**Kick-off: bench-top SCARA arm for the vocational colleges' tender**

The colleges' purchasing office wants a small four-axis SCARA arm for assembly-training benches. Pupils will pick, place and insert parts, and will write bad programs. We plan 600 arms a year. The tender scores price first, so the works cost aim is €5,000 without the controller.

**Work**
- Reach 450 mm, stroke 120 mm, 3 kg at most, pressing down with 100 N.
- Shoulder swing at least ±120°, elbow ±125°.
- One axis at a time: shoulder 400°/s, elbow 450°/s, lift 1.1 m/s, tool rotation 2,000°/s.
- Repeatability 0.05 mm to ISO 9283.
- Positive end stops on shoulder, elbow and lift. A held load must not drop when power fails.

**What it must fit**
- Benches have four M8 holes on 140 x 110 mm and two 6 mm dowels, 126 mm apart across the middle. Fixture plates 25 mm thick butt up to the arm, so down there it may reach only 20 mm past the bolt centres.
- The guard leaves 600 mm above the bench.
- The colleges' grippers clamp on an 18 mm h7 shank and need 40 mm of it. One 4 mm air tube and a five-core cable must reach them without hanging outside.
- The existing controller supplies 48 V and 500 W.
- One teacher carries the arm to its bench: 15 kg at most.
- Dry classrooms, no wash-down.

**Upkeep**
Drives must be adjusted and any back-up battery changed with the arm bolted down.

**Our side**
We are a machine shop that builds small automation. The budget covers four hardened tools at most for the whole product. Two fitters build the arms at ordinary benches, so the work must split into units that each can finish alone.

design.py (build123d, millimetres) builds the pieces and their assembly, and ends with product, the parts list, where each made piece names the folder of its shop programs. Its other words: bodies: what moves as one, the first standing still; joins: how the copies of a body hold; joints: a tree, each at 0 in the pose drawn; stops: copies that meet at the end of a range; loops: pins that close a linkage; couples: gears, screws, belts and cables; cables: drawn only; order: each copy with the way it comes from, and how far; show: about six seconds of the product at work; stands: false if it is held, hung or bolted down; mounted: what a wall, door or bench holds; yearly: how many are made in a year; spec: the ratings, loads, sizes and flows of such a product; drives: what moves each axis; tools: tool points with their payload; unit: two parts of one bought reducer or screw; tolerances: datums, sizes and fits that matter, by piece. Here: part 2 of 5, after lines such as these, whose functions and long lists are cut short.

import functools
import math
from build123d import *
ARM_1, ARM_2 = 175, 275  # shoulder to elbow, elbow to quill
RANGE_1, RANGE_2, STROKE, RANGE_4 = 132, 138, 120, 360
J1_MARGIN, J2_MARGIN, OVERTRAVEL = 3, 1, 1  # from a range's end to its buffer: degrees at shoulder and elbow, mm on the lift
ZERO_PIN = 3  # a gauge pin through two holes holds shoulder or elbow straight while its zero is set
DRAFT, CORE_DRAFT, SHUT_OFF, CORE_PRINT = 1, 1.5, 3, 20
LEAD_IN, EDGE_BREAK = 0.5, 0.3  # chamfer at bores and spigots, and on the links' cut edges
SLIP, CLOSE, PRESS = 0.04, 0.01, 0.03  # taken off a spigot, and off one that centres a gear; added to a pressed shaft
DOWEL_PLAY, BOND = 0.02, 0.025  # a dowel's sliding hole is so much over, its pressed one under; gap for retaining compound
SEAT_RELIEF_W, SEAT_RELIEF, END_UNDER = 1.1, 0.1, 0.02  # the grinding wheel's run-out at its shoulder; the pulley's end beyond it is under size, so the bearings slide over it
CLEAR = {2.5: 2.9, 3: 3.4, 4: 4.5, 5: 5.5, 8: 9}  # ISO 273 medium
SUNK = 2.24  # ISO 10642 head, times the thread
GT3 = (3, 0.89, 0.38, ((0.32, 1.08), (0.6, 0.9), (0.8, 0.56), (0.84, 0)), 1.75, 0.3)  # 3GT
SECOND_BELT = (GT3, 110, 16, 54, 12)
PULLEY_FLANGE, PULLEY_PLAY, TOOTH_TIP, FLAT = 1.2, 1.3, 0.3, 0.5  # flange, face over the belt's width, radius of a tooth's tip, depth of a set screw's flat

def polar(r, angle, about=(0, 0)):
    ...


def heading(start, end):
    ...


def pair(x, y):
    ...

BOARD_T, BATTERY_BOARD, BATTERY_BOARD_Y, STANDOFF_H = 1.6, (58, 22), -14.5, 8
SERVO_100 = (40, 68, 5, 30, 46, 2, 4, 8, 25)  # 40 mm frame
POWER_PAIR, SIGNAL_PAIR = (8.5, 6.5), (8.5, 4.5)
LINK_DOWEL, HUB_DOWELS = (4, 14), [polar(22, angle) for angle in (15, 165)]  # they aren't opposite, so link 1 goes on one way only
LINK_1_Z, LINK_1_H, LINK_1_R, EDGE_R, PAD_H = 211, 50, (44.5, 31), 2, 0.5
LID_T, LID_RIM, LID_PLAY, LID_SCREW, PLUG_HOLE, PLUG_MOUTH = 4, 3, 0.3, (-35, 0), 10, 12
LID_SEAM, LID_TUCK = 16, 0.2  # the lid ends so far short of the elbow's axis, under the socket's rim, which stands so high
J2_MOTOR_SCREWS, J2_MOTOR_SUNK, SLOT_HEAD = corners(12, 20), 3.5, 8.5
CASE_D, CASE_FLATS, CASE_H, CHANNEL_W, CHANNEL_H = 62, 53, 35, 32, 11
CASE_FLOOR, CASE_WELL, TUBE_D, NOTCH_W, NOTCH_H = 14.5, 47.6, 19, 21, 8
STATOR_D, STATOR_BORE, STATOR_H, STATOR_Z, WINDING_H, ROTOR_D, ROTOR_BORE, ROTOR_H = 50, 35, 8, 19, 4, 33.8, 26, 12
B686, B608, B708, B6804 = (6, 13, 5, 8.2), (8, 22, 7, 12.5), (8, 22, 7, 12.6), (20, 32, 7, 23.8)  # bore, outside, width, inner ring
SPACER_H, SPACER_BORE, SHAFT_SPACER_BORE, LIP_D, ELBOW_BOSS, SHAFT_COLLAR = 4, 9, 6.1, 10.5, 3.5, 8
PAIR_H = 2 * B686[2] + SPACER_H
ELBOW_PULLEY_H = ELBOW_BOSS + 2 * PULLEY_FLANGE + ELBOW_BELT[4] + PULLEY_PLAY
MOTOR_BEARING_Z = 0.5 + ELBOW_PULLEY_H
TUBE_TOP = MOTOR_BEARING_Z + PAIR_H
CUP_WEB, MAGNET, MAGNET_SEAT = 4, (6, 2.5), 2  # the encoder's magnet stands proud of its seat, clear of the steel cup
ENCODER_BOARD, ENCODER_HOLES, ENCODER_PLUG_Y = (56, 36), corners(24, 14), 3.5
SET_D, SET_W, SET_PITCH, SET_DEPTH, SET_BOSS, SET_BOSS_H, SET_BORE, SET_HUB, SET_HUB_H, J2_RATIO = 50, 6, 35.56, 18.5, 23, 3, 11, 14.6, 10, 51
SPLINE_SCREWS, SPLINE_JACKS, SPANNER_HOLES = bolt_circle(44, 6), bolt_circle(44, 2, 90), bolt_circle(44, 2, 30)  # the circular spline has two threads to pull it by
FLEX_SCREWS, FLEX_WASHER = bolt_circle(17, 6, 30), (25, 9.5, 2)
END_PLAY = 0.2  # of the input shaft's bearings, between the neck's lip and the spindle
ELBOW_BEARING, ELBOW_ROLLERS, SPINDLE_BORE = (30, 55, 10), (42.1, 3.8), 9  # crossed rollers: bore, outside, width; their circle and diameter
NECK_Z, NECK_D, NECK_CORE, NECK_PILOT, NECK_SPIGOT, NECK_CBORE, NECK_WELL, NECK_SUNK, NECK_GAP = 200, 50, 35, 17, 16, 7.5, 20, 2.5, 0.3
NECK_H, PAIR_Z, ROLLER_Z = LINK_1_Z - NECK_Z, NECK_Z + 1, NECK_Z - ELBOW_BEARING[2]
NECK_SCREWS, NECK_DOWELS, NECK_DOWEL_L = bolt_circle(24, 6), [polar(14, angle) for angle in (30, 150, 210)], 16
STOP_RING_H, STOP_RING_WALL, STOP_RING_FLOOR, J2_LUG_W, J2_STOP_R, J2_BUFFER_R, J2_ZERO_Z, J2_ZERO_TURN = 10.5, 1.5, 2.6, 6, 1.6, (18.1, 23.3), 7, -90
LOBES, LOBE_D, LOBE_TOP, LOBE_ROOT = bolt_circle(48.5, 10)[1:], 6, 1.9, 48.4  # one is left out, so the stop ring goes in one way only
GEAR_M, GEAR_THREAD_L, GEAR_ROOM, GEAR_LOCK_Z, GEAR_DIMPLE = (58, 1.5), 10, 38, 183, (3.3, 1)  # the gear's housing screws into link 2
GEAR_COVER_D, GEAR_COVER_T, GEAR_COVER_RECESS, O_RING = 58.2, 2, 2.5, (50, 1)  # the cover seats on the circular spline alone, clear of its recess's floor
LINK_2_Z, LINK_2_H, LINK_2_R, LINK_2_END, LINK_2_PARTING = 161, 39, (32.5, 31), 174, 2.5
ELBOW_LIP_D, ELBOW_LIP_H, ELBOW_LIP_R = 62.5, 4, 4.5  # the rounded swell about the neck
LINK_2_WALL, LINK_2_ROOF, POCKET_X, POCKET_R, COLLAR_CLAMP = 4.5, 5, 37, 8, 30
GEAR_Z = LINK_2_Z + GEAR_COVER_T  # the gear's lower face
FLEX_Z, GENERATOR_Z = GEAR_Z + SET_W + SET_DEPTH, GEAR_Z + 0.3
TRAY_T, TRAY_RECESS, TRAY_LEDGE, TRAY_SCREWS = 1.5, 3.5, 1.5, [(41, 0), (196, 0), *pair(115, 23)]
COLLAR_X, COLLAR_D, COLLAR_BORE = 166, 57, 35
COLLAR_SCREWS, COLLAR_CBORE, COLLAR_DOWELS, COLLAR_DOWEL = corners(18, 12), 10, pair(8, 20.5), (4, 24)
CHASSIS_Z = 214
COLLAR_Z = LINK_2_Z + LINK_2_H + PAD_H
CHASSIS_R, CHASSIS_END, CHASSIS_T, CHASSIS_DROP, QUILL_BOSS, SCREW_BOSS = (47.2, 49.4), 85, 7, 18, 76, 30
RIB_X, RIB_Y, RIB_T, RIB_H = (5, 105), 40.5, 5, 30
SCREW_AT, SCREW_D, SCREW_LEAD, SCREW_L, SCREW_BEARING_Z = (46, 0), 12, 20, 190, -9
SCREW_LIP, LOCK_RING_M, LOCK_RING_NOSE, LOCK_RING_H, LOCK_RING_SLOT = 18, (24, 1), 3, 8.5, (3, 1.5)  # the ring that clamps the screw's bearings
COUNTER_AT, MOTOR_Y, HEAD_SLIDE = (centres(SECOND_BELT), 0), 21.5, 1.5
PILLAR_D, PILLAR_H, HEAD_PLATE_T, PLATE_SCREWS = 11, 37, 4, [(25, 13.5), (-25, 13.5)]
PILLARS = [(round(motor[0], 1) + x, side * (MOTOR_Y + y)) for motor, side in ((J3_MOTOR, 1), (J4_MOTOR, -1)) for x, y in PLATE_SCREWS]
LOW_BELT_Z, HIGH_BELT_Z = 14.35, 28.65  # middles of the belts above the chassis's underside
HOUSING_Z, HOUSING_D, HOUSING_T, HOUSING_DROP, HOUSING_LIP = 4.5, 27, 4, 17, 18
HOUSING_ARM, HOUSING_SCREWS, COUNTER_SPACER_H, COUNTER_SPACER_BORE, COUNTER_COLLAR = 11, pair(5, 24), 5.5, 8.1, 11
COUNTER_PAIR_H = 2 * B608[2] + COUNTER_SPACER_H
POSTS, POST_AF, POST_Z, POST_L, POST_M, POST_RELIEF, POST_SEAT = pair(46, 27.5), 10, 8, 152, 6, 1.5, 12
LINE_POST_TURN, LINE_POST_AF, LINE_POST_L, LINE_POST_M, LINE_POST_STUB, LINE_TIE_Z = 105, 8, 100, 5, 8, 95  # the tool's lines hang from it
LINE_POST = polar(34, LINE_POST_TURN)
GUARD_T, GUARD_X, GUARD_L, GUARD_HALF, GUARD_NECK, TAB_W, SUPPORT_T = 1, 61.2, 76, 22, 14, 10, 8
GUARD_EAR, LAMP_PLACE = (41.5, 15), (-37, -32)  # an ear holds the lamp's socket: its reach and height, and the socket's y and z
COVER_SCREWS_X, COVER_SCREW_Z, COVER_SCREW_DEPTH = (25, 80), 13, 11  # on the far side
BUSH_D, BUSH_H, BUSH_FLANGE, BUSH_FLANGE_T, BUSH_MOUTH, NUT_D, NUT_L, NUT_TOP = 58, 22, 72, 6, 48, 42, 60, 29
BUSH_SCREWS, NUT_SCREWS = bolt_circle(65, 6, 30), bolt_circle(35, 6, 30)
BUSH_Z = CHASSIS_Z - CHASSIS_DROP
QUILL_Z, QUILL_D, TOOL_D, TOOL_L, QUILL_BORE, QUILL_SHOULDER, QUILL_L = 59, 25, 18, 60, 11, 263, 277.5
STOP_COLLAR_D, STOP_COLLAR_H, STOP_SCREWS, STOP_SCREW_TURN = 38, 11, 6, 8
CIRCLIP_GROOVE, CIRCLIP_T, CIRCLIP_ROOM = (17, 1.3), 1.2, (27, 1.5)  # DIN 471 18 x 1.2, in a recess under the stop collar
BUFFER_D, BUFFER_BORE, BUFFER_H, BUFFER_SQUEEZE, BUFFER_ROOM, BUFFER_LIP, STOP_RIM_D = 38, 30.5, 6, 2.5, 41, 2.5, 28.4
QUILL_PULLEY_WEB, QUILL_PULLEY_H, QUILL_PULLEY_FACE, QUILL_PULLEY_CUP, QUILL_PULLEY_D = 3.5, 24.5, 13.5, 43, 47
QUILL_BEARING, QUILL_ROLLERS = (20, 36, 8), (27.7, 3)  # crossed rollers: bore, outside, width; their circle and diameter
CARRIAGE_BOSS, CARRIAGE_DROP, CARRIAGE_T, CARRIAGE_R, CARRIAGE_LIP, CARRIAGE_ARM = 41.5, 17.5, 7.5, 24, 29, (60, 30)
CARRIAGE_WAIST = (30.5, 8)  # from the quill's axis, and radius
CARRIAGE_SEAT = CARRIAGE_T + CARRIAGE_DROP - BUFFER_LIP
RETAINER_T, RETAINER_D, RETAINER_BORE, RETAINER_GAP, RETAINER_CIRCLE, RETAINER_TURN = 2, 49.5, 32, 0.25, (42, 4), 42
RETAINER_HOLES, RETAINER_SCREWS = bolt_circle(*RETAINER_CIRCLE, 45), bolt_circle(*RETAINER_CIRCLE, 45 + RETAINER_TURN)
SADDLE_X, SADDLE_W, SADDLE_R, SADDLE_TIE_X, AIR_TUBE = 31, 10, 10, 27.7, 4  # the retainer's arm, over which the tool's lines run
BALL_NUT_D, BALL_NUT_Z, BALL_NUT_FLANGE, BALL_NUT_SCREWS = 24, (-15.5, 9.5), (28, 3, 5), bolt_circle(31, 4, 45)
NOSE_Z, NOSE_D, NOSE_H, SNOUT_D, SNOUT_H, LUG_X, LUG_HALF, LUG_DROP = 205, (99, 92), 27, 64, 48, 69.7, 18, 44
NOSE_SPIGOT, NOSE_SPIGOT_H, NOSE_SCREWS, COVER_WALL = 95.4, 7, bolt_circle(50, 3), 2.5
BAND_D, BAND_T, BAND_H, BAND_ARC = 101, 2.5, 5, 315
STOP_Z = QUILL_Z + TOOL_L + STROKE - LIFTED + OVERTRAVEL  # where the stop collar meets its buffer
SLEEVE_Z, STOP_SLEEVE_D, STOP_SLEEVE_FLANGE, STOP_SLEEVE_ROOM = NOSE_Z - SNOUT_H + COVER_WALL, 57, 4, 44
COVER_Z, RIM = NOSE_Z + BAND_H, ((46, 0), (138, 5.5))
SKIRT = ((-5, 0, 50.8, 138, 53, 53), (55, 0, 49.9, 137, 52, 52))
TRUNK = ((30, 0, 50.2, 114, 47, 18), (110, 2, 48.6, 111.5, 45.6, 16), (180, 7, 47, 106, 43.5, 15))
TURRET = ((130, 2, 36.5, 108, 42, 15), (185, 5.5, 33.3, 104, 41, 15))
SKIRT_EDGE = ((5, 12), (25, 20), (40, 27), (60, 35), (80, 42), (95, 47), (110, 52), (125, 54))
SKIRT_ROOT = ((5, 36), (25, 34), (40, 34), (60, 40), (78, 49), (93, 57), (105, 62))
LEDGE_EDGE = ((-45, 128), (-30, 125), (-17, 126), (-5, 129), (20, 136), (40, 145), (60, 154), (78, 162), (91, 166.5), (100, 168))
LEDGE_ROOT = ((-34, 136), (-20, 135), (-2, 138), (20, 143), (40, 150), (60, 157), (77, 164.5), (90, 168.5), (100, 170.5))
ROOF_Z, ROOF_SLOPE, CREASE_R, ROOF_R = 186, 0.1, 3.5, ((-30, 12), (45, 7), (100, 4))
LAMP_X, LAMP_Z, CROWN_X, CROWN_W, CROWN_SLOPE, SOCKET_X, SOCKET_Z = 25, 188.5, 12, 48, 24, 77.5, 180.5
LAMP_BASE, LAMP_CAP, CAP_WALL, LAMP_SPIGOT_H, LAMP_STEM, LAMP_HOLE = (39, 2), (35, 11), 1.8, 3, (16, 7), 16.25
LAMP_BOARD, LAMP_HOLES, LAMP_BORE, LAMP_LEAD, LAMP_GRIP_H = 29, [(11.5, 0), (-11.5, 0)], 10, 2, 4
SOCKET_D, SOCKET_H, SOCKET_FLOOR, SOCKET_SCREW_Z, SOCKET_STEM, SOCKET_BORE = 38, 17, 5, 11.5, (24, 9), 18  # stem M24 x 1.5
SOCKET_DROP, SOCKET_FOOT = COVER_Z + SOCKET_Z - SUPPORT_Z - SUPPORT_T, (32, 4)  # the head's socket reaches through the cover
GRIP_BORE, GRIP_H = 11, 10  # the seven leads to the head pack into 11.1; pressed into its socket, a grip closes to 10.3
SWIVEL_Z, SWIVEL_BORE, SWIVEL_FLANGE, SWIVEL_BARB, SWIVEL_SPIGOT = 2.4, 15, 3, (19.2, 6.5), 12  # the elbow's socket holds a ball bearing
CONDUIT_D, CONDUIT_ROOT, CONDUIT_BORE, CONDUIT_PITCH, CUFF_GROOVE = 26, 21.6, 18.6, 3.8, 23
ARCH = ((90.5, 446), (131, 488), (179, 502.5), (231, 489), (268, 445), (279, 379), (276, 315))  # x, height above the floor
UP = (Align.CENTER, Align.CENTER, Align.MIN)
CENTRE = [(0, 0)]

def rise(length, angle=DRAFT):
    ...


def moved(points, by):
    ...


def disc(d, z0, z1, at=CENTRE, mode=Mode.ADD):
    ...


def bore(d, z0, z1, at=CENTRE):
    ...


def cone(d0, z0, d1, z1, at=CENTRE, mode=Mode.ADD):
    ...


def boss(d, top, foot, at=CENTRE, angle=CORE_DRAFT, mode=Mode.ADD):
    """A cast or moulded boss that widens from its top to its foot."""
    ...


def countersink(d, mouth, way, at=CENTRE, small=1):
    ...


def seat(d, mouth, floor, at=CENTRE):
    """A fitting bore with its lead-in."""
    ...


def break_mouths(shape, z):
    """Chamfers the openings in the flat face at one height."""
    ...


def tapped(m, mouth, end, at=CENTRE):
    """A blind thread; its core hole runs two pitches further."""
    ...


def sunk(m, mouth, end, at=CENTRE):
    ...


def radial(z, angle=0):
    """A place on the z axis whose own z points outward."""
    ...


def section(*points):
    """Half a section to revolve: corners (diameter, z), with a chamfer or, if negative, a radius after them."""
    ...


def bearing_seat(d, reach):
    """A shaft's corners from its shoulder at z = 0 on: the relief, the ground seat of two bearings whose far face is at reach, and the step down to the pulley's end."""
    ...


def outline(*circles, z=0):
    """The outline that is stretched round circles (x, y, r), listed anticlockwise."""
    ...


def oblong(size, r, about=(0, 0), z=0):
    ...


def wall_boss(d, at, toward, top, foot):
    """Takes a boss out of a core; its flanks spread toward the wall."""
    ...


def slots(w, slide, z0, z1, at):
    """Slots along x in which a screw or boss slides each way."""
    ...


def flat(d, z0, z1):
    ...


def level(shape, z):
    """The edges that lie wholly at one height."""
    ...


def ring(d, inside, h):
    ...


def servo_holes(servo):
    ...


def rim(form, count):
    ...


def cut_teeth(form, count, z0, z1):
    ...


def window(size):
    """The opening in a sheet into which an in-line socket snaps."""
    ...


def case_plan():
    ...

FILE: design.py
def make_elbow_motor_housing():
    """Stands astride the belt, which passes beside the pulley's flange; a tube in the middle carries the rotor's bearings."""
    with BuildPart() as housing:
        extrude(case_plan(), amount=CASE_H)
        Box(CASE_D, CHANNEL_W, CHANNEL_H, align=UP, mode=Mode.SUBTRACT)
        seat(STATOR_D + SLIP, CASE_H, STATOR_Z)
        bore(CASE_WELL, CASE_FLOOR, STATOR_Z)
        disc(TUBE_D, CASE_FLOOR, TUBE_TOP)
        seat(B686[1] + BOND, TUBE_TOP, MOTOR_BEARING_Z)
        bore(LIP_D, CHANNEL_H, MOTOR_BEARING_Z)
        with Locations((CASE_D / 2, 0, CASE_H - NOTCH_H)):  # way out for both cables, toward the plug bracket
            Box(20, NOTCH_W, NOTCH_H, align=UP, mode=Mode.SUBTRACT)
        tapped(4, 0, 10, J2_MOTOR_SCREWS)
        tapped(2.5, CASE_H, CASE_H - 5.5, ENCODER_HOLES)
    return housing.part


def make_rotor_cup():
    """Carries the magnet ring over the bearing tube; origin at its rim."""
    d, deep = ROTOR_BORE - SLIP, TUBE_TOP + 0.5 - (STATOR_Z - 2)
    top = deep + CUP_WEB
    with BuildPart() as cup:
        revolve(section((TUBE_D + 2, 0, 0.3), (d, 0, LEAD_IN), (d, ROTOR_H), (d + 3, ROTOR_H), (d + 3, top, LEAD_IN), (SHAFT_COLLAR, top, 0.3), (SHAFT_COLLAR, deep, 0.3), (TUBE_D + 2, deep)), Axis.Z)
    return cup.part


def make_rotor_shaft():
    """Origin at the shoulder that rests on the upper bearing; the encoder's magnet sits in its head."""
    low, top, d, head = 0.5 - TUBE_TOP, CUP_WEB + 1, B686[0], SHAFT_COLLAR + PRESS
    with BuildPart() as shaft:
        revolve(section((0, low), (d - END_UNDER, low, 0.4), *reversed(bearing_seat(d, -PAIR_H)), (head, 0), (head, top, 0.3),
                        (MAGNET[0] + 0.05, top), (MAGNET[0] + 0.05, top - MAGNET_SEAT), (0, top - MAGNET_SEAT)), Axis.Z)
        flat(d, low, low + 9)
    return shaft.part


def make_bearing_spacer():
    """Between the outer rings; its bore keeps it near the middle until the housing goes over it."""
    return spacer(B686[1], SPACER_H, SPACER_BORE)


def make_shaft_spacer():
    return inner_spacer(SHAFT_COLLAR, SPACER_H, SHAFT_SPACER_BORE)


def inner_spacer(d, h, inside):
    """Between the inner rings: the second bearing is pressed home on it, so the balls carry none of that force."""
    with BuildPart() as tube:
        revolve(section((inside, 0), (d, 0, 0.1), (d, h, 0.1), (inside, h)), Axis.Z)
    return tube.part


def spacer(seat_d, h, inside=None):
    inside = inside or seat_d - 3
    with BuildPart() as tube:
        revolve(section((inside, 0), (seat_d - 0.1, 0, 0.3), (seat_d - 0.1, h, 0.3), (inside, h)), Axis.Z)
    return tube.part


def make_encoder_board():
    with BuildPart() as board:
        extrude(oblong(ENCODER_BOARD, 3), amount=BOARD_T)
        bore(2.7, 0, BOARD_T, ENCODER_HOLES)
    return board.part


def neck_plan(z, root=J2_STOP_R):
    """The neck's core with its stop lug."""
    with BuildSketch(Plane.XY.offset(z)) as plan:
        Circle(NECK_D / 2 - STOP_RING_WALL - NECK_GAP)
        Rectangle(NECK_D, J2_LUG_W, align=(Align.MIN, Align.CENTER), mode=Mode.INTERSECT)
        Circle(NECK_CORE / 2)
        fillet([v for v in plan.vertices() if v.X > 0 and abs(v.Y) > 1 and math.hypot(v.X, v.Y) < NECK_CORE / 2 + 1], root)
    return plan.sketch


def make_elbow_neck():
    """Under link 1: its foot clamps the crossed roller bearing's inner ring, and its lug swings in the stop ring. Origin on that foot."""
    pilot, spigot, lug = NECK_PILOT - CLOSE, NECK_SPIGOT - SLIP, STOP_RING_FLOOR + NECK_GAP
    low, lip = PAIR_Z - SPACER_H + NECK_GAP - NECK_Z, PAIR_Z + PAIR_H - NECK_Z
    with BuildPart() as neck:
        extrude(neck_plan(lug), amount=NECK_H - lug)
        disc(NECK_CORE, 0, lug)
        revolve(section((0, low), (pilot, low, LEAD_IN), (pilot, 0), (spigot, NECK_H), (spigot, lip + 1.2, LEAD_IN), (0, lip + 1.2)), Axis.Z)
        seat(B686[1] + CLOSE, low, lip)  # slides over the outer rings of a pair of 686, and shuts them in between its lip and the spindle
        bore(LIP_D, lip, lip + 2)
        bore(CLEAR[4], 0, NECK_H, NECK_SCREWS)
        bore(LINK_DOWEL[0] - DOWEL_PLAY, 0, NECK_H, NECK_DOWELS)
        with Locations(radial(J2_ZERO_Z, J2_ZERO_TURN)):  # for the zero pin
            bore(ZERO_PIN + DOWEL_PLAY, NECK_CORE / 2 - 4, NECK_D)
    return neck.part


def make_elbow_spindle():
    """Link 2 hangs on its shoulder, and the flexspline is bolted under it; origin on the flexspline's boss."""
    journal, pilot, shoulder, top = ELBOW_BEARING[0] - CLOSE, SET_BORE - CLOSE, ROLLER_Z - FLEX_Z, NECK_Z - NECK_GAP - FLEX_Z
    low, floor = NECK_GAP - SET_BOSS_H, PAIR_Z - SPACER_H - END_PLAY - FLEX_Z
    with BuildPart() as spindle:
        revolve(section((SPINDLE_BORE, low), (pilot, low, 0.3), (pilot, 0), (SET_BOSS, 0), (SET_BOSS, 0.5), (NECK_CORE, 0.5), (NECK_CORE, shoulder), (journal, shoulder), (journal, top, LEAD_IN),
                        (NECK_PILOT, top, 0.3), (NECK_PILOT, floor), (SPINDLE_BORE, floor)), Axis.Z)
        tapped(4, 0, 6.2, FLEX_SCREWS)
        tapped(4, top, top - 7.4, NECK_SCREWS)
    return spindle.part


def make_flexspline_washer():
    with BuildPart() as washer:
        add(ring(*FLEX_WASHER))
        bore(CLEAR[4], 0, FLEX_WASHER[2], FLEX_SCREWS)
    return washer.part


def make_elbow_shaft():
    """From the pulley down to the wave generator; origin at the shoulder under its bearings."""
    d, top, low = B686[0], PAIR_H + ELBOW_PULLEY_H, GENERATOR_Z - PAIR_Z
    with BuildPart() as shaft:
        revolve(section((0, low), (d - BOND, low, 0.4), (d - BOND, low + SET_HUB_H), (SHAFT_COLLAR, low + SET_HUB_H, 0.3), (SHAFT_COLLAR, 0, 0.3),
                        *bearing_seat(d, PAIR_H), (d - END_UNDER, top, 0.4), (0, top)), Axis.Z)
        flat(d, low, low + SET_HUB_H)
        flat(d, top - 9, top)
    return shaft.part


def lobes_plan(z, root=1.3):
    with BuildSketch(Plane.XY.offset(z)) as plan:
        Circle(LOBE_ROOT / 2)
        with Locations(*LOBES):
            Circle(LOBE_D / 2)
        fillet([v for v in plan.vertices() if abs(2 * math.hypot(v.X, v.Y) - LOBE_ROOT) < 0.01 and abs(v.Y) > 1], root)
    return plan.sketch


def stop_room(z, root=J2_STOP_R):
    """The room in which the neck's lug swings: all of the stop ring's bore but its vane."""
    with BuildSketch(Plane.XY.offset(z)) as plan:
        Circle(NECK_D / 2 - STOP_RING_WALL)
        with Locations((1 - NECK_CORE / 2, 0)):
            Rectangle(NECK_D, J2_LUG_W, align=(Align.MAX, Align.CENTER), mode=Mode.SUBTRACT)
        fillet(plan.vertices().group_by(Axis.X)[0], root)
    return plan.sketch


def make_stop_ring():
    """The black collar between the links; origin on the crossed roller bearing. Nine lobes dowel it under link 2's lip, and a vane inside it ends the elbow's travel."""
    d = NECK_D - BOND
    with BuildPart() as collar:
        extrude(lobes_plan(NECK_GAP), amount=LOBE_TOP - NECK_GAP)
        revolve(section((0, LOBE_TOP), (d, LOBE_TOP), (d, STOP_RING_H, LEAD_IN), (0, STOP_RING_H)), Axis.Z)
        extrude(stop_room(STOP_RING_FLOOR), amount=STOP_RING_H, mode=Mode.SUBTRACT)
        bore(NECK_CORE + 2 * NECK_GAP, 0, STOP_RING_H)
        with Locations(radial(J2_ZERO_Z, J2_ZERO_TURN)):  # for the zero pin, on the far side
            bore(ZERO_PIN + DOWEL_PLAY, 0, NECK_D)
    return collar.part


def elbow_buffer_corners():
    """From the vane's flank to where the lug's flank lies as it meets the buffer; two corners are cut for their roots."""
    (inner, outer), root, meets = J2_BUFFER_R, 1, RANGE_2 + J2_MARGIN

    def beside(angle, side, r, gap=0):
        return polar(r, angle + side * math.degrees(math.asin((J2_LUG_W / 2 + gap) / r)))

    return [beside(meets, 1, inner + root), beside(meets, 1, outer), beside(180, -1, outer, root), beside(180, -1, outer - root), beside(180, -1, inner), beside(meets, 1, inner, root)]


def make_elbow_buffer():
    """Urethane of 64 Shore D. It takes about 4 J, and fills its steel chamber by 145 degrees, before the quill's stop collar can meet the base. Origin on the elbow's axis."""
    with BuildPart() as pad:
        with BuildSketch():
            Polygon(*elbow_buffer_corners(), align=None)
        extrude(amount=STOP_RING_H - STOP_RING_FLOOR)
    return pad.part


def make_gear_housing():
    """Screws into link 2, clamps the crossed roller bearing's outer ring against the lip, and centres the circular spline under it. Origin on the gear's lower face."""
    d, pilot, top, end = GEAR_M[0], ELBOW_BEARING[1] - CLOSE, ROLLER_Z - GEAR_Z, 0.15
    groove, squeezed, relief = SET_D + 2.8 * O_RING[1], 0.8 * O_RING[1], ELBOW_ROLLERS[0] + 5
    with BuildPart() as housing:
        revolve(section((GEAR_ROOM, SET_W), (SET_D, SET_W), (SET_D, squeezed, 0.3), (groove, squeezed), (groove, end), (d, end, 1), (d, GEAR_THREAD_L, 1), (pilot, GEAR_THREAD_L), (pilot, top, LEAD_IN),
                        (relief, top), (relief, top - 1), (GEAR_ROOM, top - 1)), Axis.Z)
        tapped(3, SET_W, SET_W + 9, SPLINE_SCREWS)
        bore(4, SET_W, SET_W + 5, SPANNER_HOLES)
        with Locations(radial(GEAR_LOCK_Z - GEAR_Z, J2_ZERO_TURN)):  # spotted through link 2 once the housing is tight
            cone(GEAR_DIMPLE[0], pilot / 2, 0, pilot / 2 - GEAR_DIMPLE[1], mode=Mode.SUBTRACT)
    return housing.part


def make_gear_cover():
    """Keeps the grease in, under the circular spline's screws."""
    d, t = GEAR_COVER_D, GEAR_COVER_T
    with BuildPart() as cover:
        revolve(section((0, 0), (d, 0, 0.3), (d, t), (GEAR_ROOM - 1, t), (GEAR_ROOM - 1, t / 2), (0, t / 2)), Axis.Z)
        sunk(3, 0, t, SPLINE_SCREWS)
    return cover.part


# ================================================================ link 2
COLLAR_AT = (COLLAR_X, 0)


def link_2_plan(z):
    return outline((0, 0, LINK_2_R[0]), (LINK_2_END, 0, LINK_2_R[1]), z=z)


def pocket_plan(grow, z):
    y, r = LINK_2_R[0] - LINK_2_WALL - POCKET_R - 0.4, POCKET_R + grow
    return outline((POCKET_X + POCKET_R, y, r), (POCKET_X + POCKET_R, -y, r), (LINK_2_END, 0, LINK_2_R[1] - LINK_2_WALL + grow), z=z)

@functools.cache
def link_2_outside(stock=0):
    """The casting's outer body, with stock on the collar's pad."""
    with BuildPart() as link:
        extrude(link_2_plan(LINK_2_PARTING), amount=LINK_2_H - LINK_2_PARTING, taper=DRAFT)
        extrude(link_2_plan(LINK_2_PARTING), amount=-LINK_2_PARTING, taper=DRAFT)
        fillet(level(link, 0) + level(link, LINK_2_H), EDGE_R)
        revolve(section((0, LINK_2_H - 3), (ELBOW_LIP_D + 0.5, LINK_2_H - 3), (ELBOW_LIP_D, LINK_2_H + ELBOW_LIP_H, -ELBOW_LIP_R), (0, LINK_2_H + ELBOW_LIP_H)), Axis.Z)
        boss(COLLAR_D - 1, LINK_2_H + PAD_H + stock, LINK_2_H - 1, [COLLAR_AT], 5)
    return link.part


@functools.cache
def link_2_room(stock=0):
    """The core that makes it a channel, with its print below."""
    roof, clamp = LINK_2_H - LINK_2_ROOF, COLLAR_CLAMP - 1.5
    with BuildPart() as room:
        extrude(pocket_plan(0, 0), amount=roof, taper=CORE_DRAFT)
        with BuildSketch(Plane.XZ):  # the roof is thicker under the head
            Polygon((COLLAR_X - 45, roof + 1), (COLLAR_X - 25, clamp), (ARM_2, clamp), (ARM_2, roof + 1), align=None)
        extrude(amount=COLLAR_D, both=True, mode=Mode.SUBTRACT)
        fillet([e for e in room.edges() if e.bounding_box().min.Z > clamp - 0.5 and (abs(e.center().Y) > 1 or not POCKET_X + 5 < e.center().X < LINK_2_END)], 2.5)
        for x, y in TRAY_SCREWS:
            wall_boss(10, (x, y), heading((TRAY_SCREWS[2][0], 0), (x, y)), TRAY_RECESS - stock, roof + 1)
        extrude(pocket_plan(0, 0), amount=-CORE_PRINT, taper=5)
    return room.part


def make_link_2():
    top, threaded = LINK_2_H + PAD_H, GEAR_COVER_T + GEAR_THREAD_L + 1
    with BuildPart() as link:
        add(link_2_outside())
        add(link_2_room(), mode=Mode.SUBTRACT)
        bore(GEAR_COVER_D + LID_PLAY, 0, GEAR_COVER_RECESS)
        bore(GEAR_M[0], 0, threaded)
        bore(GEAR_M[0] - GEAR_M[1], 0, threaded + 2 * GEAR_M[1])
        seat(ELBOW_BEARING[1], threaded + 2 * GEAR_M[1], LINK_2_H)  # 55 H6 for the crossed roller bearing and the gear's housing
        bore(NECK_D, LINK_2_H, LINK_2_H + ELBOW_LIP_H)
        bore(LOBE_D + 2 * BOND, LINK_2_H, LINK_2_H + LOBE_TOP, LOBES)
        with Locations(radial(GEAR_LOCK_Z - LINK_2_Z, J2_ZERO_TURN)):  # on the far side
            bore(4, 0, 2 * LINK_2_R[0])
        extrude(pocket_plan(TRAY_LEDGE, 0), amount=TRAY_RECESS, mode=Mode.SUBTRACT)
        break_mouths(link, 0)
        break_mouths(link, LINK_2_H + ELBOW_LIP_H)
        tapped(3, TRAY_RECESS, TRAY_RECESS + 7.5, TRAY_SCREWS)
        bore(CLEAR[5], COLLAR_CLAMP, top, moved(COLLAR_SCREWS, COLLAR_AT))
        bore(COLLAR_CBORE, COLLAR_CLAMP - 3, COLLAR_CLAMP, moved(COLLAR_SCREWS, COLLAR_AT))
        seat(COLLAR_DOWEL[0] + DOWEL_PLAY, top, COLLAR_CLAMP - 3, moved(COLLAR_DOWELS, COLLAR_AT))
    return link.part


def make_link_tray():
    """Closes link 2 from below."""
    with BuildPart() as tray:
        extrude(pocket_plan(TRAY_LEDGE - LID_PLAY, 0), amount=TRAY_T)
        bore(CLEAR[3], 0, TRAY_T, TRAY_SCREWS)
    return tray.part


def make_head_collar():
    h = CHASSIS_Z - COLLAR_Z
    with BuildPart() as collar:
        revolve(section((COLLAR_BORE, 0, LEAD_IN), (COLLAR_D, 0, -1), (COLLAR_D, h, LEAD_IN), (COLLAR_BORE, h, LEAD_IN)), Axis.Z)
        bore(CLEAR[5], 0, h, COLLAR_SCREWS)
        bore(COLLAR_DOWEL[0] - DOWEL_PLAY, 0, h, COLLAR_DOWELS)
    return collar.part


# ================================================================ head
def from_link(points):
    """Places about the collar, as the head sees them."""
    return [(ARM_2 - COLLAR_X - x, -y) for x, y in points]


HOUSING_AT = (round(COUNTER_AT[0]), 0)


def skirt_side(x, z):
    """Half the width of the cover's skirt at x, z above the chassis's underside."""
    _, front, rear, half, corner = blend(SKIRT, z + CHASSIS_Z - COVER_Z)
    return front + (half - front) * x / (rear - corner)


def cover_screws():
    """The outer ends of the cover's two screw holes; their z points outward."""
    return [Location((x, skirt_side(x, COVER_SCREW_Z), COVER_SCREW_Z), (-90, 0, 0)) for x in COVER_SCREWS_X]


def housing_arms(grow, z):
    return [outline((0, 0, HOUSING_ARM / 2 + grow), (x, y, HOUSING_ARM / 2 + grow), z=z) for x, y in HOUSING_SCREWS]


def chassis_plan():
    return outline((0, 0, CHASSIS_R[0]), (CHASSIS_END, 0, CHASSIS_R[1]))


@functools.cache
def chassis_casting(stock=0):
    """A ribbed floor with the bearing bosses under it and the motors' pillars on it."""
    with BuildPart() as chassis:
        disc(4 * CHASSIS_END, 0, CHASSIS_T)
        for y in (RIB_Y, -RIB_Y):
            extrude(outline((RIB_X[0], y, RIB_T / 2 + 0.3), (RIB_X[1], y, RIB_T / 2 + 0.3), z=CHASSIS_T - 1), amount=RIB_H - CHASSIS_T + 1, taper=DRAFT)
        boss(PILLAR_D, PILLAR_H + stock, CHASSIS_T - 1, PILLARS, DRAFT)
        fillet([e for e in level(chassis, CHASSIS_T) if e.length < 2 * CHASSIS_END], 2)
        extrude(chassis_plan(), amount=PILLAR_H + stock, taper=2, mode=Mode.INTERSECT)
        boss(QUILL_BOSS, -CHASSIS_DROP - stock, 0)
        boss(SCREW_BOSS, -CHASSIS_DROP - stock, 0, [SCREW_AT], DRAFT)
        fillet([e for e in level(chassis, 0) if e.geom_type == GeomType.CIRCLE and e.radius < QUILL_BOSS / 2 + 2], 2)
        for x in COVER_SCREWS_X:
            face = skirt_side(x, 0) - COVER_WALL - 0.4
            extrude(oblong((11, face - RIB_Y), 2, (x, (face + RIB_Y) / 2)), amount=COVER_SCREW_Z + 4, taper=DRAFT)
        boss(POST_SEAT - 1, POST_Z + stock, 1, POSTS + [LINE_POST])
        for end in (CHASSIS_T, -CHASSIS_DROP - stock):
            boss(BUSH_D - 6, 0, end, CENTRE, 2, Mode.SUBTRACT)
    return chassis.part


def make_head_chassis():
    low, stop = -CHASSIS_DROP, SCREW_BEARING_Z + 2 * B708[2]
    with BuildPart() as chassis:
        add(chassis_casting())
        seat(BUSH_D, low, POST_Z)  # 58 H7 for the rotary ball spline
        tapped(3, low, low + 11, BUSH_SCREWS)
        bore(B708[1], low, stop, [SCREW_AT])  # 22 H7 for a pair of 708
        bore(SCREW_LIP, stop, CHASSIS_T, [SCREW_AT])
        bore(LOCK_RING_M[0] - LOCK_RING_M[1], low, SCREW_BEARING_Z + 0.5, [SCREW_AT])
        seat(LOCK_RING_M[0], low, SCREW_BEARING_Z - 1.5, [SCREW_AT])
        bore(5, 0, CHASSIS_T, from_link(COLLAR_SCREWS))
        bore(POST_M, 0, POST_Z, POSTS)
        seat(COLLAR_DOWEL[0] + DOWEL_PLAY, 0, CHASSIS_T, from_link(COLLAR_DOWELS))
        bore(POST_SEAT, POST_Z, PILLAR_H, POSTS + [LINE_POST])
        tapped(LINE_POST_M, POST_Z, POST_Z - LINE_POST_STUB - 1.5, [LINE_POST])
        tapped(4, PILLAR_H, PILLAR_H - 9.5, PILLARS)
        slots(HOUSING_D + 0.1, HEAD_SLIDE, 0, CHASSIS_T, [HOUSING_AT])
        slots(HOUSING_D + 2, HEAD_SLIDE, HOUSING_Z, CHASSIS_T, [HOUSING_AT])
        for arm in housing_arms(HEAD_SLIDE + 0.3, HOUSING_Z):
            extrude(Pos(*HOUSING_AT) * arm, amount=PILLAR_H, mode=Mode.SUBTRACT)
        bore(4, 0, HOUSING_Z, moved(HOUSING_SCREWS, HOUSING_AT))
        with Locations(*cover_screws()):
            tapped(3, 0, -COVER_SCREW_DEPTH)
    return chassis.part


def make_lock_ring():
    """Screws into the chassis and clamps the outer rings of the ball screw's bearings; origin on its nose."""
    d, nose, (slot_w, slot_h) = LOCK_RING_M[0], B708[1] - 0.2, LOCK_RING_SLOT
    with BuildPart() as lock:
        revolve(section((SCREW_LIP, -LOCK_RING_H), (d, -LOCK_RING_H, 0.7), (d, -LOCK_RING_NOSE), (nose, -LOCK_RING_NOSE), (nose, 0, 0.3), (SCREW_LIP, 0)), Axis.Z)
        with Locations((0, 0, -LOCK_RING_H)):  # for the spanner
            Box(d + 2, slot_w, slot_h, align=UP, mode=Mode.SUBTRACT)
    return lock.part


def make_head_motor_plate():
    """About the motor's axis; its slots set the belt's tension."""
    half, (x, y) = SERVO_100[0] / 2, PLATE_SCREWS[0]
    with BuildPart() as plate:
        with BuildSketch() as plan:
            RectangleRounded(2 * half + 2, 2 * half + 1, 3)
            with Locations((0, y)):
                SlotCenterToCenter(2 * (x + HEAD_SLIDE), 10)
        extrude(amount=HEAD_PLATE_T)
        bore(SERVO_100[3] + 0.3, 0, HEAD_PLATE_T)
        bore(SERVO_100[6], 0, HEAD_PLATE_T, servo_holes(SERVO_100))
        slots(CLEAR[4], HEAD_SLIDE, 0, HEAD_PLATE_T, PLATE_SCREWS)
    return plate.part


def housing_plan():
    arms = housing_arms(0, 0)
    with BuildSketch() as plan:
        add(arms)
        Circle(HOUSING_D / 2 + 0.5)
        fillet([v for v in plan.vertices() if abs(math.hypot(v.X, v.Y) - HOUSING_D / 2 - 0.5) < 0.01 and abs(v.Y) > 1], 4.5)
    return plan.sketch


def make_counter_housing():
    """Slides in the chassis to tension the quill's belt; origin at its seat."""
    floor = HOUSING_T - COUNTER_PAIR_H
    with BuildPart() as housing:
        extrude(housing_plan(), amount=HOUSING_T)
        disc(HOUSING_D, -HOUSING_DROP, 0)
        chamfer(level(housing, -HOUSING_DROP), LEAD_IN)
        seat(B608[1] + BOND, HOUSING_T, floor)
        bore(HOUSING_LIP, floor, -HOUSING_DROP)
        slots(CLEAR[4], HEAD_SLIDE, 0, HOUSING_T, HOUSING_SCREWS)
    return housing.part


def make_counter_spacer():
    return inner_spacer(COUNTER_COLLAR, COUNTER_SPACER_H, COUNTER_SPACER_BORE)


COUNTER_FOOT = HOUSING_Z + HOUSING_T - COUNTER_PAIR_H
HIGH_PULLEY_Z = HIGH_BELT_Z - (SECOND_BELT[4] + PULLEY_PLAY) / 2 - PULLEY_FLANGE


def make_countershaft():
    """Origin on its head, under the lower bearing."""
    d, small, step = B608[0], 6 - BOND, HIGH_PULLEY_Z - COUNTER_FOOT - 0.3
    top = step + SECOND_BELT[4] + 4
    with BuildPart() as shaft:
        revolve(section((0, -2), (COUNTER_COLLAR, -2, 0.3), (COUNTER_COLLAR, 0), *bearing_seat(d, COUNTER_PAIR_H), (d - END_UNDER, step, 0.4), (small, step), (small, top, 0.4), (0, top)), Axis.Z)
        flat(d, step - 10, step)
        flat(small + BOND, top - SECOND_BELT[4], top)
    return shaft.part


def make_quill_pulley():
    """54 teeth 3GT, screwed on the spline nut; the carriage dips into its cup. Origin on the nut."""
    d, top, under = rim(GT3, SECOND_BELT[3]), QUILL_PULLEY_H, QUILL_PULLEY_H - QUILL_PULLEY_FACE
    with BuildPart() as pulley:
        revolve(section((NUT_D, -2, LEAD_IN), (QUILL_PULLEY_D, -2, LEAD_IN), (QUILL_PULLEY_D, under), (d, under), (d, top), (QUILL_PULLEY_CUP, top, LEAD_IN),
                        (QUILL_PULLEY_CUP, QUILL_PULLEY_WEB), (QUILL_D + 1, QUILL_PULLEY_WEB), (QUILL_D + 1, 0), (NUT_D, 0)), Axis.Z)
        cut_teeth(GT3, SECOND_BELT[3], under, top)
        sunk(3, QUILL_PULLEY_WEB, 0, NUT_SCREWS)
    return pulley.part


def make_quill_buffer():
    """80 Shore A; it takes the lift at full speed with 3 kg before metal meets metal."""
    return ring(BUFFER_D, BUFFER_BORE, BUFFER_H)


def carriage_plan(z):
    with BuildSketch(Plane.XY.offset(z)) as plan:
        RectangleRounded(*CARRIAGE_ARM, 4, align=(Align.MIN, Align.CENTER))
        Circle(CARRIAGE_R)
        with Locations(*pair(*polar(CARRIAGE_WAIST[0], RETAINER_TURN))):  # the waist leaves room for the saddle's tie
            Circle(CARRIAGE_WAIST[1], mode=Mode.SUBTRACT)
    return plan.sketch


def make_carriage():
    """Joins the ball nut to the top of the quill, which turns in it. It lifts off both, and frees the belts. Origin on its top face."""
    low = -CARRIAGE_T - CARRIAGE_DROP
    with BuildPart() as carriage:
        extrude(carriage_plan(-CARRIAGE_T), amount=CARRIAGE_T)
        disc(CARRIAGE_BOSS, low, -CARRIAGE_T)
        seat(QUILL_BEARING[1], 0, -CARRIAGE_SEAT)  # 36 H7 for the crossed roller bearing
        bore(CARRIAGE_LIP, 0, low)
        bore(BALL_NUT_D + 0.5, 0, -CARRIAGE_T, [SCREW_AT])  # the nut finds its own place before it is tightened
        bore(CLEAR[3], 0, -CARRIAGE_T, moved(BALL_NUT_SCREWS, SCREW_AT))
        tapped(3, 0, -7, RETAINER_SCREWS)
    return carriage.part


def make_carriage_spacer():
    return spacer(QUILL_BEARING[1], CARRIAGE_SEAT - QUILL_BEARING[2] + RETAINER_GAP)


def retainer_plan(arm):
    with BuildSketch() as plan:
        Circle(RETAINER_D / 2)
        Rectangle(arm, SADDLE_W, align=(Align.MIN, Align.CENTER))
        Circle(RETAINER_BORE / 2, mode=Mode.SUBTRACT)
        with Locations(*RETAINER_HOLES):
            Circle(CLEAR[3] / 2, mode=Mode.SUBTRACT)
    return plan.sketch


def make_bearing_retainer():
    """Presses the bearing's split ring shut through the spacer. Its arm leads the tool's lines clear of the carriage, and its curled end turns them down."""
    with BuildPart() as retainer:
        extrude(retainer_plan(SADDLE_X), amount=RETAINER_T)
        with BuildSketch(Plane.XZ):
            with Locations((SADDLE_X, RETAINER_T - SADDLE_R)):
                Circle(SADDLE_R)
                Circle(SADDLE_R - RETAINER_T, mode=Mode.SUBTRACT)
                Rectangle(SADDLE_R, SADDLE_R, align=(Align.MIN, Align.MIN), mode=Mode.INTERSECT)
        extrude(amount=SADDLE_W / 2, both=True)
    return retainer.part


def make_stop_sleeve():
    """Under the ball spline: holds the nose cover, and the buffer for the stop collar, inside which a rim ends the overrun.."""
    top, spigot, recess = BUSH_Z - BUSH_FLANGE_T - SLEEVE_Z, BUSH_MOUTH - SLIP, STOP_Z + BUFFER_H - SLEEVE_Z
    under, lip, stop = top - STOP_SLEEVE_FLANGE, recess + BUFFER_LIP, STOP_Z + BUFFER_SQUEEZE - SLEEVE_Z
    with BuildPart() as sleeve:
        revolve(section((BUFFER_ROOM, 0), (STOP_SLEEVE_D, 0, LEAD_IN), (STOP_SLEEVE_D, under), (BUSH_FLANGE, under, LEAD_IN), (BUSH_FLANGE, top, LEAD_IN), (spigot, top), (spigot, top + 1.5, LEAD_IN),
                        (STOP_SLEEVE_ROOM, top + 1.5), (STOP_SLEEVE_ROOM, lip), (QUILL_D + 1, lip), (QUILL_D + 1, stop), (STOP_RIM_D, stop), (STOP_RIM_D, recess), (BUFFER_ROOM, recess)), Axis.Z)
        bore(CLEAR[3], under, top, BUSH_SCREWS)
        tapped(3, 0, 6.5, NOSE_SCREWS)
    return sleeve.part


def make_stop_collar():
    """Its set screws keep it from turning; a blow on the buffer goes into the circlip under it."""
    room, deep = CIRCLIP_ROOM
    with BuildPart() as collar:
        revolve(section((TOOL_D, deep), (room, deep), (room, 0, 0.3), (STOP_COLLAR_D, 0, -1), (STOP_COLLAR_D, STOP_COLLAR_H, -1), (TOOL_D, STOP_COLLAR_H, LEAD_IN)), Axis.Z)
        with Locations(*[radial(STOP_COLLAR_H / 2, k * 360 / STOP_SCREWS) for k in range(STOP_SCREWS)]):
            bore(3, 1, STOP_COLLAR_D)
    return collar.part


def hexagon_post(across, length, m, stub):
    with BuildPart() as post:
        hexagon(across, 0, length)
        revolve(section((0, -stub), (m, -stub, 0.7), (m, -POST_RELIEF), (m - 1.4, -POST_RELIEF), (m - 1.4, 0), (0, 0)), Axis.Z)
    return post.part


def make_post():
    """Carries the harness support; origin at its seat."""
    with BuildPart() as post:
        add(hexagon_post(POST_AF, POST_L, POST_M, POST_Z))
        tapped(4, POST_L, POST_L - 9)
    return post.part


def make_line_post():
    """The fixed end of the loop in which the tool's lines follow the stroke; origin at its seat."""
    return hexagon_post(LINE_POST_AF, LINE_POST_L, LINE_POST_M, LINE_POST_STUB)


def make_cable_guard():
    """Keeps the motors' leads away from the carriage; origin on top of the posts."""
    (x, y), back = POSTS[0], GUARD_X + GUARD_T
    with BuildPart() as guard:
        with BuildSketch(Plane.XZ) as side:
            Polygon((x - 6, 0), (GUARD_X, 0), (GUARD_X, -GUARD_L), (back, -GUARD_L), (back, GUARD_T), (x - 6, GUARD_T), align=None)
            fillet(side.vertices().sort_by_distance((GUARD_X, 0, 0))[0], GUARD_T)
            fillet(side.vertices().sort_by_distance((back, GUARD_T, 0))[0], 2 * GUARD_T)
        extrude(amount=y + TAB_W / 2, both=True)
        with Locations((x, 0, -2 * GUARD_T)):  # between the tabs
            Box(60, 2 * y - TAB_W, 10, align=UP, mode=Mode.SUBTRACT)
        with Locations(*[(GUARD_X, side * (GUARD_HALF + 10), -GUARD_L) for side in (1, -1)]):
            Box(10, 20, GUARD_L - GUARD_NECK, align=UP, mode=Mode.SUBTRACT)
        bore(CLEAR[4], 0, GUARD_T, POSTS)
        with BuildSketch(Plane.YZ.offset(GUARD_X)):
            with Locations((0, LAMP_PLACE[1])):
                Rectangle(*GUARD_EAR, align=(Align.MAX, Align.CENTER))
            with Locations(LAMP_PLACE):
                Rectangle(*window(SIGNAL_PAIR), rotation=90, mode=Mode.SUBTRACT)
        extrude(amount=GUARD_T)
    return guard.part


def make_harness_support():
    """The head's socket screws into it."""
    x, y = POSTS[0]
    with BuildPart() as support:
        extrude(outline((x, -y, 5.5), (x + 22, -y, 5.5), (SOCKET_X, 0, 17), (x + 22, y, 5.5), (x, y, 5.5)), amount=SUPPORT_T)
        extrude(oblong((2 * (GUARD_X - x), 2 * y - TAB_W), 3, (x - 0.5, 0)), amount=SUPPORT_T, mode=Mode.SUBTRACT)
        bore(CLEAR[4], 0, SUPPORT_T, POSTS)
        bore(SOCKET_STEM[0], 0, SUPPORT_T, [(SOCKET_X, 0)])
    return support.part


# ================================================================ covers
def blend(rows, z):
    """The plan at height z, on the line or parabola through the rows."""
    shares = [math.prod((z - other[0]) / (row[0] - other[0]) for other in rows if other is not row) for row in rows]
    return [sum(share * row[k] for share, row in zip(shares, rows)) for k in range(1, 6)]


def crease(table, x):
    """A table's value at x, eased over its corners."""
    def straight(at):
        at = min(max(at, table[0][0]), table[-1][0])
        (x0, z0), (x1, z1) = next(span for span in zip(table, table[1:]) if at <= span[1][0])
        return z0 + (z1 - z0) * (at - x0) / (x1 - x0)
    return sum(straight(x + step) for step in range(-8, 9, 2)) / 9


def cover_meridian(angle, wall):
    """The cover's section from its middle outward at one angle: its bands from the rim up, each of two or three points."""
    middle, way = Vector(38, 0), Vector(*polar(1, angle))

    def on(rows, z):
        x, r, rear, half, corner = blend(rows, z)
        circles = [(x - middle.X, 0, r), (rear - corner - middle.X, half - corner, corner), (rear - corner - middle.X, corner - half, corner)]
        sides = [(polar(1, angle + turn / 2), math.cos(math.radians(turn / 2))) for turn in range(-110, 111)]
        return middle + way * min((max(cx * nx + cy * ny + cr for cx, cy, cr in circles) - wall) / lean for (nx, ny), lean in sides) + Vector(0, 0, z)

    def meeting(rows, height):
        return functools.reduce(lambda p, _: on(rows, height(p.X)), range(3), on(rows, rows[0][0]))

    def roof(x):
        return ROOF_Z - wall - ROOF_SLOPE * x

    folds = [meeting(rows, lambda x: crease(table, x) - 0.7 * wall) for rows, table in ((SKIRT, SKIRT_EDGE), (TRUNK, SKIRT_ROOT), (TRUNK, LEDGE_EDGE), (TURRET, LEDGE_ROOT))]
    eaves = meeting(TURRET, roof)
    eaves, ridge = [Vector(p.X, p.Y, roof(p.X)) for p in (eaves, eaves - way * 30)]
    run = [on(SKIRT, -5 - wall), *folds[:2], on(TRUNK, folds[1].Z + 10), on(TRUNK, folds[2].Z - 10), *folds[2:], eaves, ridge]
    bands, last = [], run[0]
    for k, size in ((1, CREASE_R), (2, CREASE_R), (5, CREASE_R), (6, CREASE_R), (7, crease(ROOF_R, eaves.X) - wall)):
        back, ahead = run[k - 1] - run[k], run[k + 1] - run[k]
        size = min(size, 0.42 * back.length * (1.3 if k == 7 else 1), 0.42 * ahead.length)
        start, end = run[k] + back.normalized() * size, run[k] + ahead.normalized() * size
        bands += [(last, on(TRUNK, (last.Z + start.Z) / 2), start) if k == 5 else (last, start), (start, (start + run[k] * 2 + end) / 4, end)]
        last = end
    return bands


@functools.cache
def cover_body(wall=0):
    """The head's sculpted skin as a solid, or with a wall the room inside it; it runs on below the rim."""
    count = 72
    meridians = [cover_meridian(90 + k * 360 / count, wall) for k in range(count)]
    bands = [[Wire([Edge.make_spline(points, periodic=True, parameters=list(range(count + 1)))]) for points in zip(*band)] for band in zip(*meridians)]
    skin = [face for rings in bands for face in Shell.make_loft(rings).faces()]
    with BuildPart() as body:
        add(Solid(Shell([Face(bands[0][0]), *skin, Face(bands[-1][-1])])).fix())
        r = CROWN_W / 2 - 0.8 * wall
        with BuildPart() as crown:
            extrude(outline((CROWN_X, 0, r + rise(10, CROWN_SLOPE)), (LAMP_X, 0, r + rise(10, CROWN_SLOPE)), z=LAMP_Z - wall - 10), amount=10, taper=CROWN_SLOPE)
            fillet(level(crown, LAMP_Z - wall), 5 - wall)
    return body.part


def below_rim():
    (x0, z0), (x1, z1) = RIM
    slope = (z1 - z0) / (x1 - x0)
    with BuildPart() as below:
        with BuildSketch(Plane.XZ):
            Polygon((-100, -40), (190, -40), (190, z0 + slope * (190 - x0)), (x0, z0), (-100, z0), align=None)
        extrude(amount=100, both=True)
    return below.part


def socket_opening():
    with BuildPart() as pin:
        boss(SOCKET_D + 0.5, SOCKET_Z + 2, SOCKET_Z - 9, [(SOCKET_X, 0)], SHUT_OFF)
    return pin.part


def make_head_cover():
    """With its two screws and the conduit's screw out, it lifts over the socket and along the conduit."""
    with BuildPart() as cover:
        add(cover_body())
        add(cover_body(COVER_WALL), mode=Mode.SUBTRACT)
        add(socket_opening(), mode=Mode.SUBTRACT)
        add(below_rim(), mode=Mode.SUBTRACT)
        bore(LAMP_HOLE, LAMP_Z, LAMP_Z - 2 * COVER_WALL, [(LAMP_X, 0)])
        with Locations(*[Location((0, 0, CHASSIS_Z - COVER_Z)) * place for place in cover_screws()]):
            bore(CLEAR[3], 1, -5)
            countersink(SUNK * 3 + 1, 0.5, -1)
    return cover.part


@functools.cache
def nose_body(wall=0):
    """The nose's outer body below the band, or with a wall the room inside it."""
    top, step, low = NOSE_D[0] - 2 * wall - (2 if wall else 0), wall - NOSE_H, wall - SNOUT_H
    snout = SNOUT_D - 2 * wall
    with BuildPart() as body:
        revolve(section((0, low), (snout - 2 * rise(step - low), low, -max(2 - wall, 0.8)), (snout, step, -1), (NOSE_D[1] - 2 * wall, step, -max(3 - wall, 1)), (top, 0), (0, 0)), Axis.Z)
        with BuildPart() as lug:
            extrude(lug_outline(wall), amount=wall - LUG_DROP, taper=DRAFT)
            fillet(level(lug, wall - LUG_DROP), 1.5 if not wall else 0.6)
    return body.part


def lug_outline(wall):
    return oblong((LUG_X - wall, 2 * (LUG_HALF - wall)), 3.5 - wall, ((LUG_X - wall) / 2, 0))


@functools.cache
def nose_collar():
    """What stands above the band's seat and reaches into the head cover."""
    inside = NOSE_D[0] - 2 * COVER_WALL - 2
    with BuildPart() as collar:
        cone(NOSE_SPIGOT, 0, NOSE_SPIGOT - 2 * rise(NOSE_SPIGOT_H), NOSE_SPIGOT_H)
        extrude(lug_outline(0), amount=NOSE_SPIGOT_H, taper=DRAFT)
        boss(inside, 0, NOSE_SPIGOT_H, CENTRE, DRAFT, Mode.SUBTRACT)
        extrude(lug_outline(COVER_WALL), amount=NOSE_SPIGOT_H, taper=-DRAFT, mode=Mode.SUBTRACT)
    return collar.part


def nose_holes():
    low = -SNOUT_H
    with BuildPart() as pins:
        boss(BUFFER_ROOM, low + COVER_WALL, low, CENTRE, DRAFT)
        disc(CLEAR[3], low, low + COVER_WALL, NOSE_SCREWS)
        cone(SUNK * 3, low, 3, low + (SUNK * 3 - 3) / 2, NOSE_SCREWS)
    return pins.part

def make_nose_cover():
    with BuildPart() as nose:
        add(nose_body())
        add(nose_body(COVER_WALL), mode=Mode.SUBTRACT)
        add(nose_collar())
        add(nose_holes(), mode=Mode.SUBTRACT)
    return nose.part


def make_nose_band():
    """An open hoop round the nose's collar; its ends lie against the lug."""
    with BuildPart() as band:
        with BuildSketch(Plane.XZ.rotated((0, 0, 180 - BAND_ARC / 2))):
            with Locations((BAND_D / 2, 0)):
                Rectangle(BAND_T, BAND_H, align=(Align.MAX, Align.MIN))
        revolve(axis=Axis.Z, revolution_arc=BAND_ARC)
    return band.part


def stem(d, length):
    """Corners of a stem with a thread of 1.5 pitch, from its end to the relief under its shoulder."""
    return (d, -length, 1), (d, -2.5), (d - 2.3, -2.5), (d - 2.3, 0)


def make_lamp_base():
    (d, t), spigot = LAMP_BASE, LAMP_CAP[0] - 2 * CAP_WALL - 0.2
    top = t + LAMP_SPIGOT_H
    with BuildPart() as base:
        revolve(section((LAMP_BORE, -LAMP_STEM[1]), *stem(*LAMP_STEM), (d, 0), (d, t, -1), (spigot, t), (spigot, top, LEAD_IN), (18, top), (18, t), (LAMP_BORE, t)), Axis.Z)
        bore(2.5, 0, top, LAMP_HOLES)
    return base.part


def cap_body(wall=0):
    d, h = LAMP_CAP[0] - 2 * wall, LAMP_CAP[1] - wall
    with BuildPart() as body:
        revolve(section((0, 0), (d, 0), (d - 2 * rise(h), h, wall - 2.5), (0, h)), Axis.Z)
    return body.part


def make_lamp_grip():
    """Squeezed round the lamp's lead in the stem, so that no pull reaches the board."""
    return ring(LAMP_BORE + 0.4, LAMP_LEAD, LAMP_GRIP_H)  # it is slit with a knife to go over the lead


def make_lamp_cap():
    with BuildPart() as cap:
        add(cap_body())
        add(cap_body(CAP_WALL), mode=Mode.SUBTRACT)
    return cap.part


def make_lamp_board():
    with BuildPart() as board:
        disc(LAMP_BOARD, 0, BOARD_T)
        bore(2.7, 0, BOARD_T, LAMP_HOLES)
    return board.part


def conduit_socket(drop, foot, inside):
    """Origin at its seat; foot and inside are the corners of its section under its wall and from its mouth down."""
    with BuildPart() as socket:
        revolve(section((SOCKET_BORE, -SOCKET_STEM[1], -1), *stem(*SOCKET_STEM), *foot, (SOCKET_D, drop + SOCKET_H, -1.5), *inside), Axis.Z)
        with Locations(radial(drop + SOCKET_SCREW_Z)):
            bore(4, 1, SOCKET_D)
    return socket.part


def make_elbow_socket():
    """Its screw seats on its head, and the tip keeps the outer ring of the conduit's bearing in."""
    d, relief, step = B6804[1], B6804[3] + 3, 2 * LID_SEAM - 1
    return conduit_socket(0, [(step, 0), (step, LID_TUCK), (SOCKET_D, LID_TUCK, LEAD_IN)],
                          [(d, SOCKET_H, LEAD_IN), (d, SWIVEL_Z), (relief, SWIVEL_Z), (relief, SWIVEL_Z - 0.4), (SOCKET_BORE, SWIVEL_Z - 0.4, LEAD_IN)])


def make_conduit_swivel():
    """Turns with the conduit, which snaps over its barb; its flange closes the elbow's socket. Origin at its lower end."""
    journal, shoulder, flange, spigot = B6804[0] - BOND, B6804[3] - 0.8, B6804[1] - 0.6, CONDUIT_BORE - 0.2
    face, (barb, reach) = SOCKET_H - SWIVEL_Z, SWIVEL_BARB
    with BuildPart() as swivel:
        revolve(section((SWIVEL_BORE, 0, -1.5), (journal, 0, 0.4), (journal, B6804[2]), (shoulder, B6804[2]), (shoulder, face - SWIVEL_FLANGE), (flange, face - SWIVEL_FLANGE), (flange, face, 0.3),
                        (spigot, face), (spigot, face + reach), (barb, face + reach), (barb, face + reach + 0.5), (spigot - 0.4, face + SWIVEL_SPIGOT), (SWIVEL_BORE, face + SWIVEL_SPIGOT, -1)), Axis.Z)
    return swivel.part


def make_head_socket():
    """Its screw clamps the conduit by the groove of its cuff; its foot is stepped to clear the ball nut."""
    (d, h), mouth, floor = SOCKET_FOOT, CONDUIT_D + 0.3, SOCKET_DROP + SOCKET_FLOOR
    return conduit_socket(SOCKET_DROP, [(d, 0), (d, h), (SOCKET_D, h, LEAD_IN)], [(mouth, SOCKET_DROP + SOCKET_H, LEAD_IN), (mouth, floor), (SOCKET_BORE, floor, LEAD_IN)])


def make_harness_grip():
    """A rubber sleeve that is squeezed round the leads in each socket; they twist along the conduit between the two."""
    return ring(SOCKET_BORE + 0.4, GRIP_BORE, GRIP_H)  # it is slit with a knife to go over the leads


def arch():
    """The conduit's centre line, from the head's socket to the elbow's."""
    start, end = (SOCKET_X, 0, COVER_Z + SOCKET_Z + SOCKET_H), (ARM_2, 0, LINK_1_Z + LINK_1_H + SOCKET_H)
    return Edge.make_spline([start, *[(x, 0, z) for x, z in ARCH], end], tangents=[(0, 0, 1), (0, 0, -1)], scale=False)


def make_conduit():
    """Corrugated polyamide with a grooved cuff at the head's end, as it stands between the sockets."""
    path, deep = arch(), SOCKET_H - SOCKET_FLOOR
    ribs = round(path.length / CONDUIT_PITCH)
    groove = SOCKET_SCREW_Z - SOCKET_FLOOR
    cuff = [(0, CONDUIT_D - 1), (0.5, CONDUIT_D), (groove - 2.4, CONDUIT_D), (groove - 2.2, CUFF_GROOVE), (groove + 2.2, CUFF_GROOVE), (groove + 2.4, CONDUIT_D), (deep - 0.3, CONDUIT_D)]
    barb, reach = SWIVEL_BARB
    catch = [(SWIVEL_SPIGOT + 1, CONDUIT_BORE), (reach + 1, barb + 0.2), (reach - 0.05, barb + 0.2), (reach - 0.1, CONDUIT_BORE), (0, CONDUIT_BORE)]
    rib = ((0.12, CONDUIT_ROOT + 0.6), (0.24, CONDUIT_D - 0.9), (0.5, CONDUIT_D), (0.76, CONDUIT_D - 0.9), (0.88, CONDUIT_ROOT + 0.6))
    stations = [(path @ 0 - Vector(0, 0, deep - s), Vector(0, 0, 1), d) for s, d in cuff]
    stations += [(path @ ((k + s) / ribs), path % ((k + s) / ribs), d) for k in range(ribs) for s, d in rib]
    stations += [(path @ 1, Vector(0, 0, -1), CONDUIT_ROOT + 0.6)]

    def hoops(places):
        return [Wire.make_circle(d / 2, Plane(at, x_dir=(0, 1, 0), z_dir=way)) for at, way, d in places]

    outer = hoops(stations)
    inner = hoops([(at, way, CONDUIT_BORE) for at, way, _ in [stations[0], *stations[len(cuff):-4 * len(rib):2 * len(rib)]]]
                  + [(path @ 1 + Vector(0, 0, s), Vector(0, 0, -1), d) for s, d in catch])
    with BuildPart() as conduit:
        add(Solid.make_loft(outer, ruled=True), clean=False)
        add(Solid.make_loft(inner, ruled=True), clean=False, mode=Mode.SUBTRACT)
    return conduit.part


# ================================================================ standard parts
def hexagon(across, z0, z1, mode=Mode.ADD):
    with BuildSketch(Plane.XY.offset(z0)) as plan:
        RegularPolygon(across / 2, 6, major_radius=False)
    extrude(plan.sketch, amount=z1 - z0, mode=mode)


def screw(m, length, head, key, deep):
    with BuildPart() as part:
        revolve(section((0, -length), (m, -length, 0.11 * m), *head, (0, head[-1][1])), Axis.Z)
        hexagon(key, head[-1][1], head[-1][1] - deep, Mode.SUBTRACT)
    return part.part


@functools.cache
def make_cap_screw(m, length):  # ISO 4762
    d, key = {3: (5.5, 2.5), 4: (7, 3), 5: (8.5, 4)}[m]
    return screw(m, length, [(m, 0), (d, 0), (d, m, 0.1 * m)], key, 0.55 * m)


@functools.cache
def make_button_screw(m, length):  # ISO 7380
    d, h, key = {2.5: (4.7, 1.4, 1.5), 3: (5.7, 1.65, 2), 4: (7.6, 2.2, 2.5), 5: (9.5, 2.75, 3)}[m]
    return screw(m, length, [(m, 0), (d, 0), (d, 0.2 * h), (0.85 * d, 0.65 * h, -0.3 * d), (0.42 * d, h)], key, 0.6 * h)
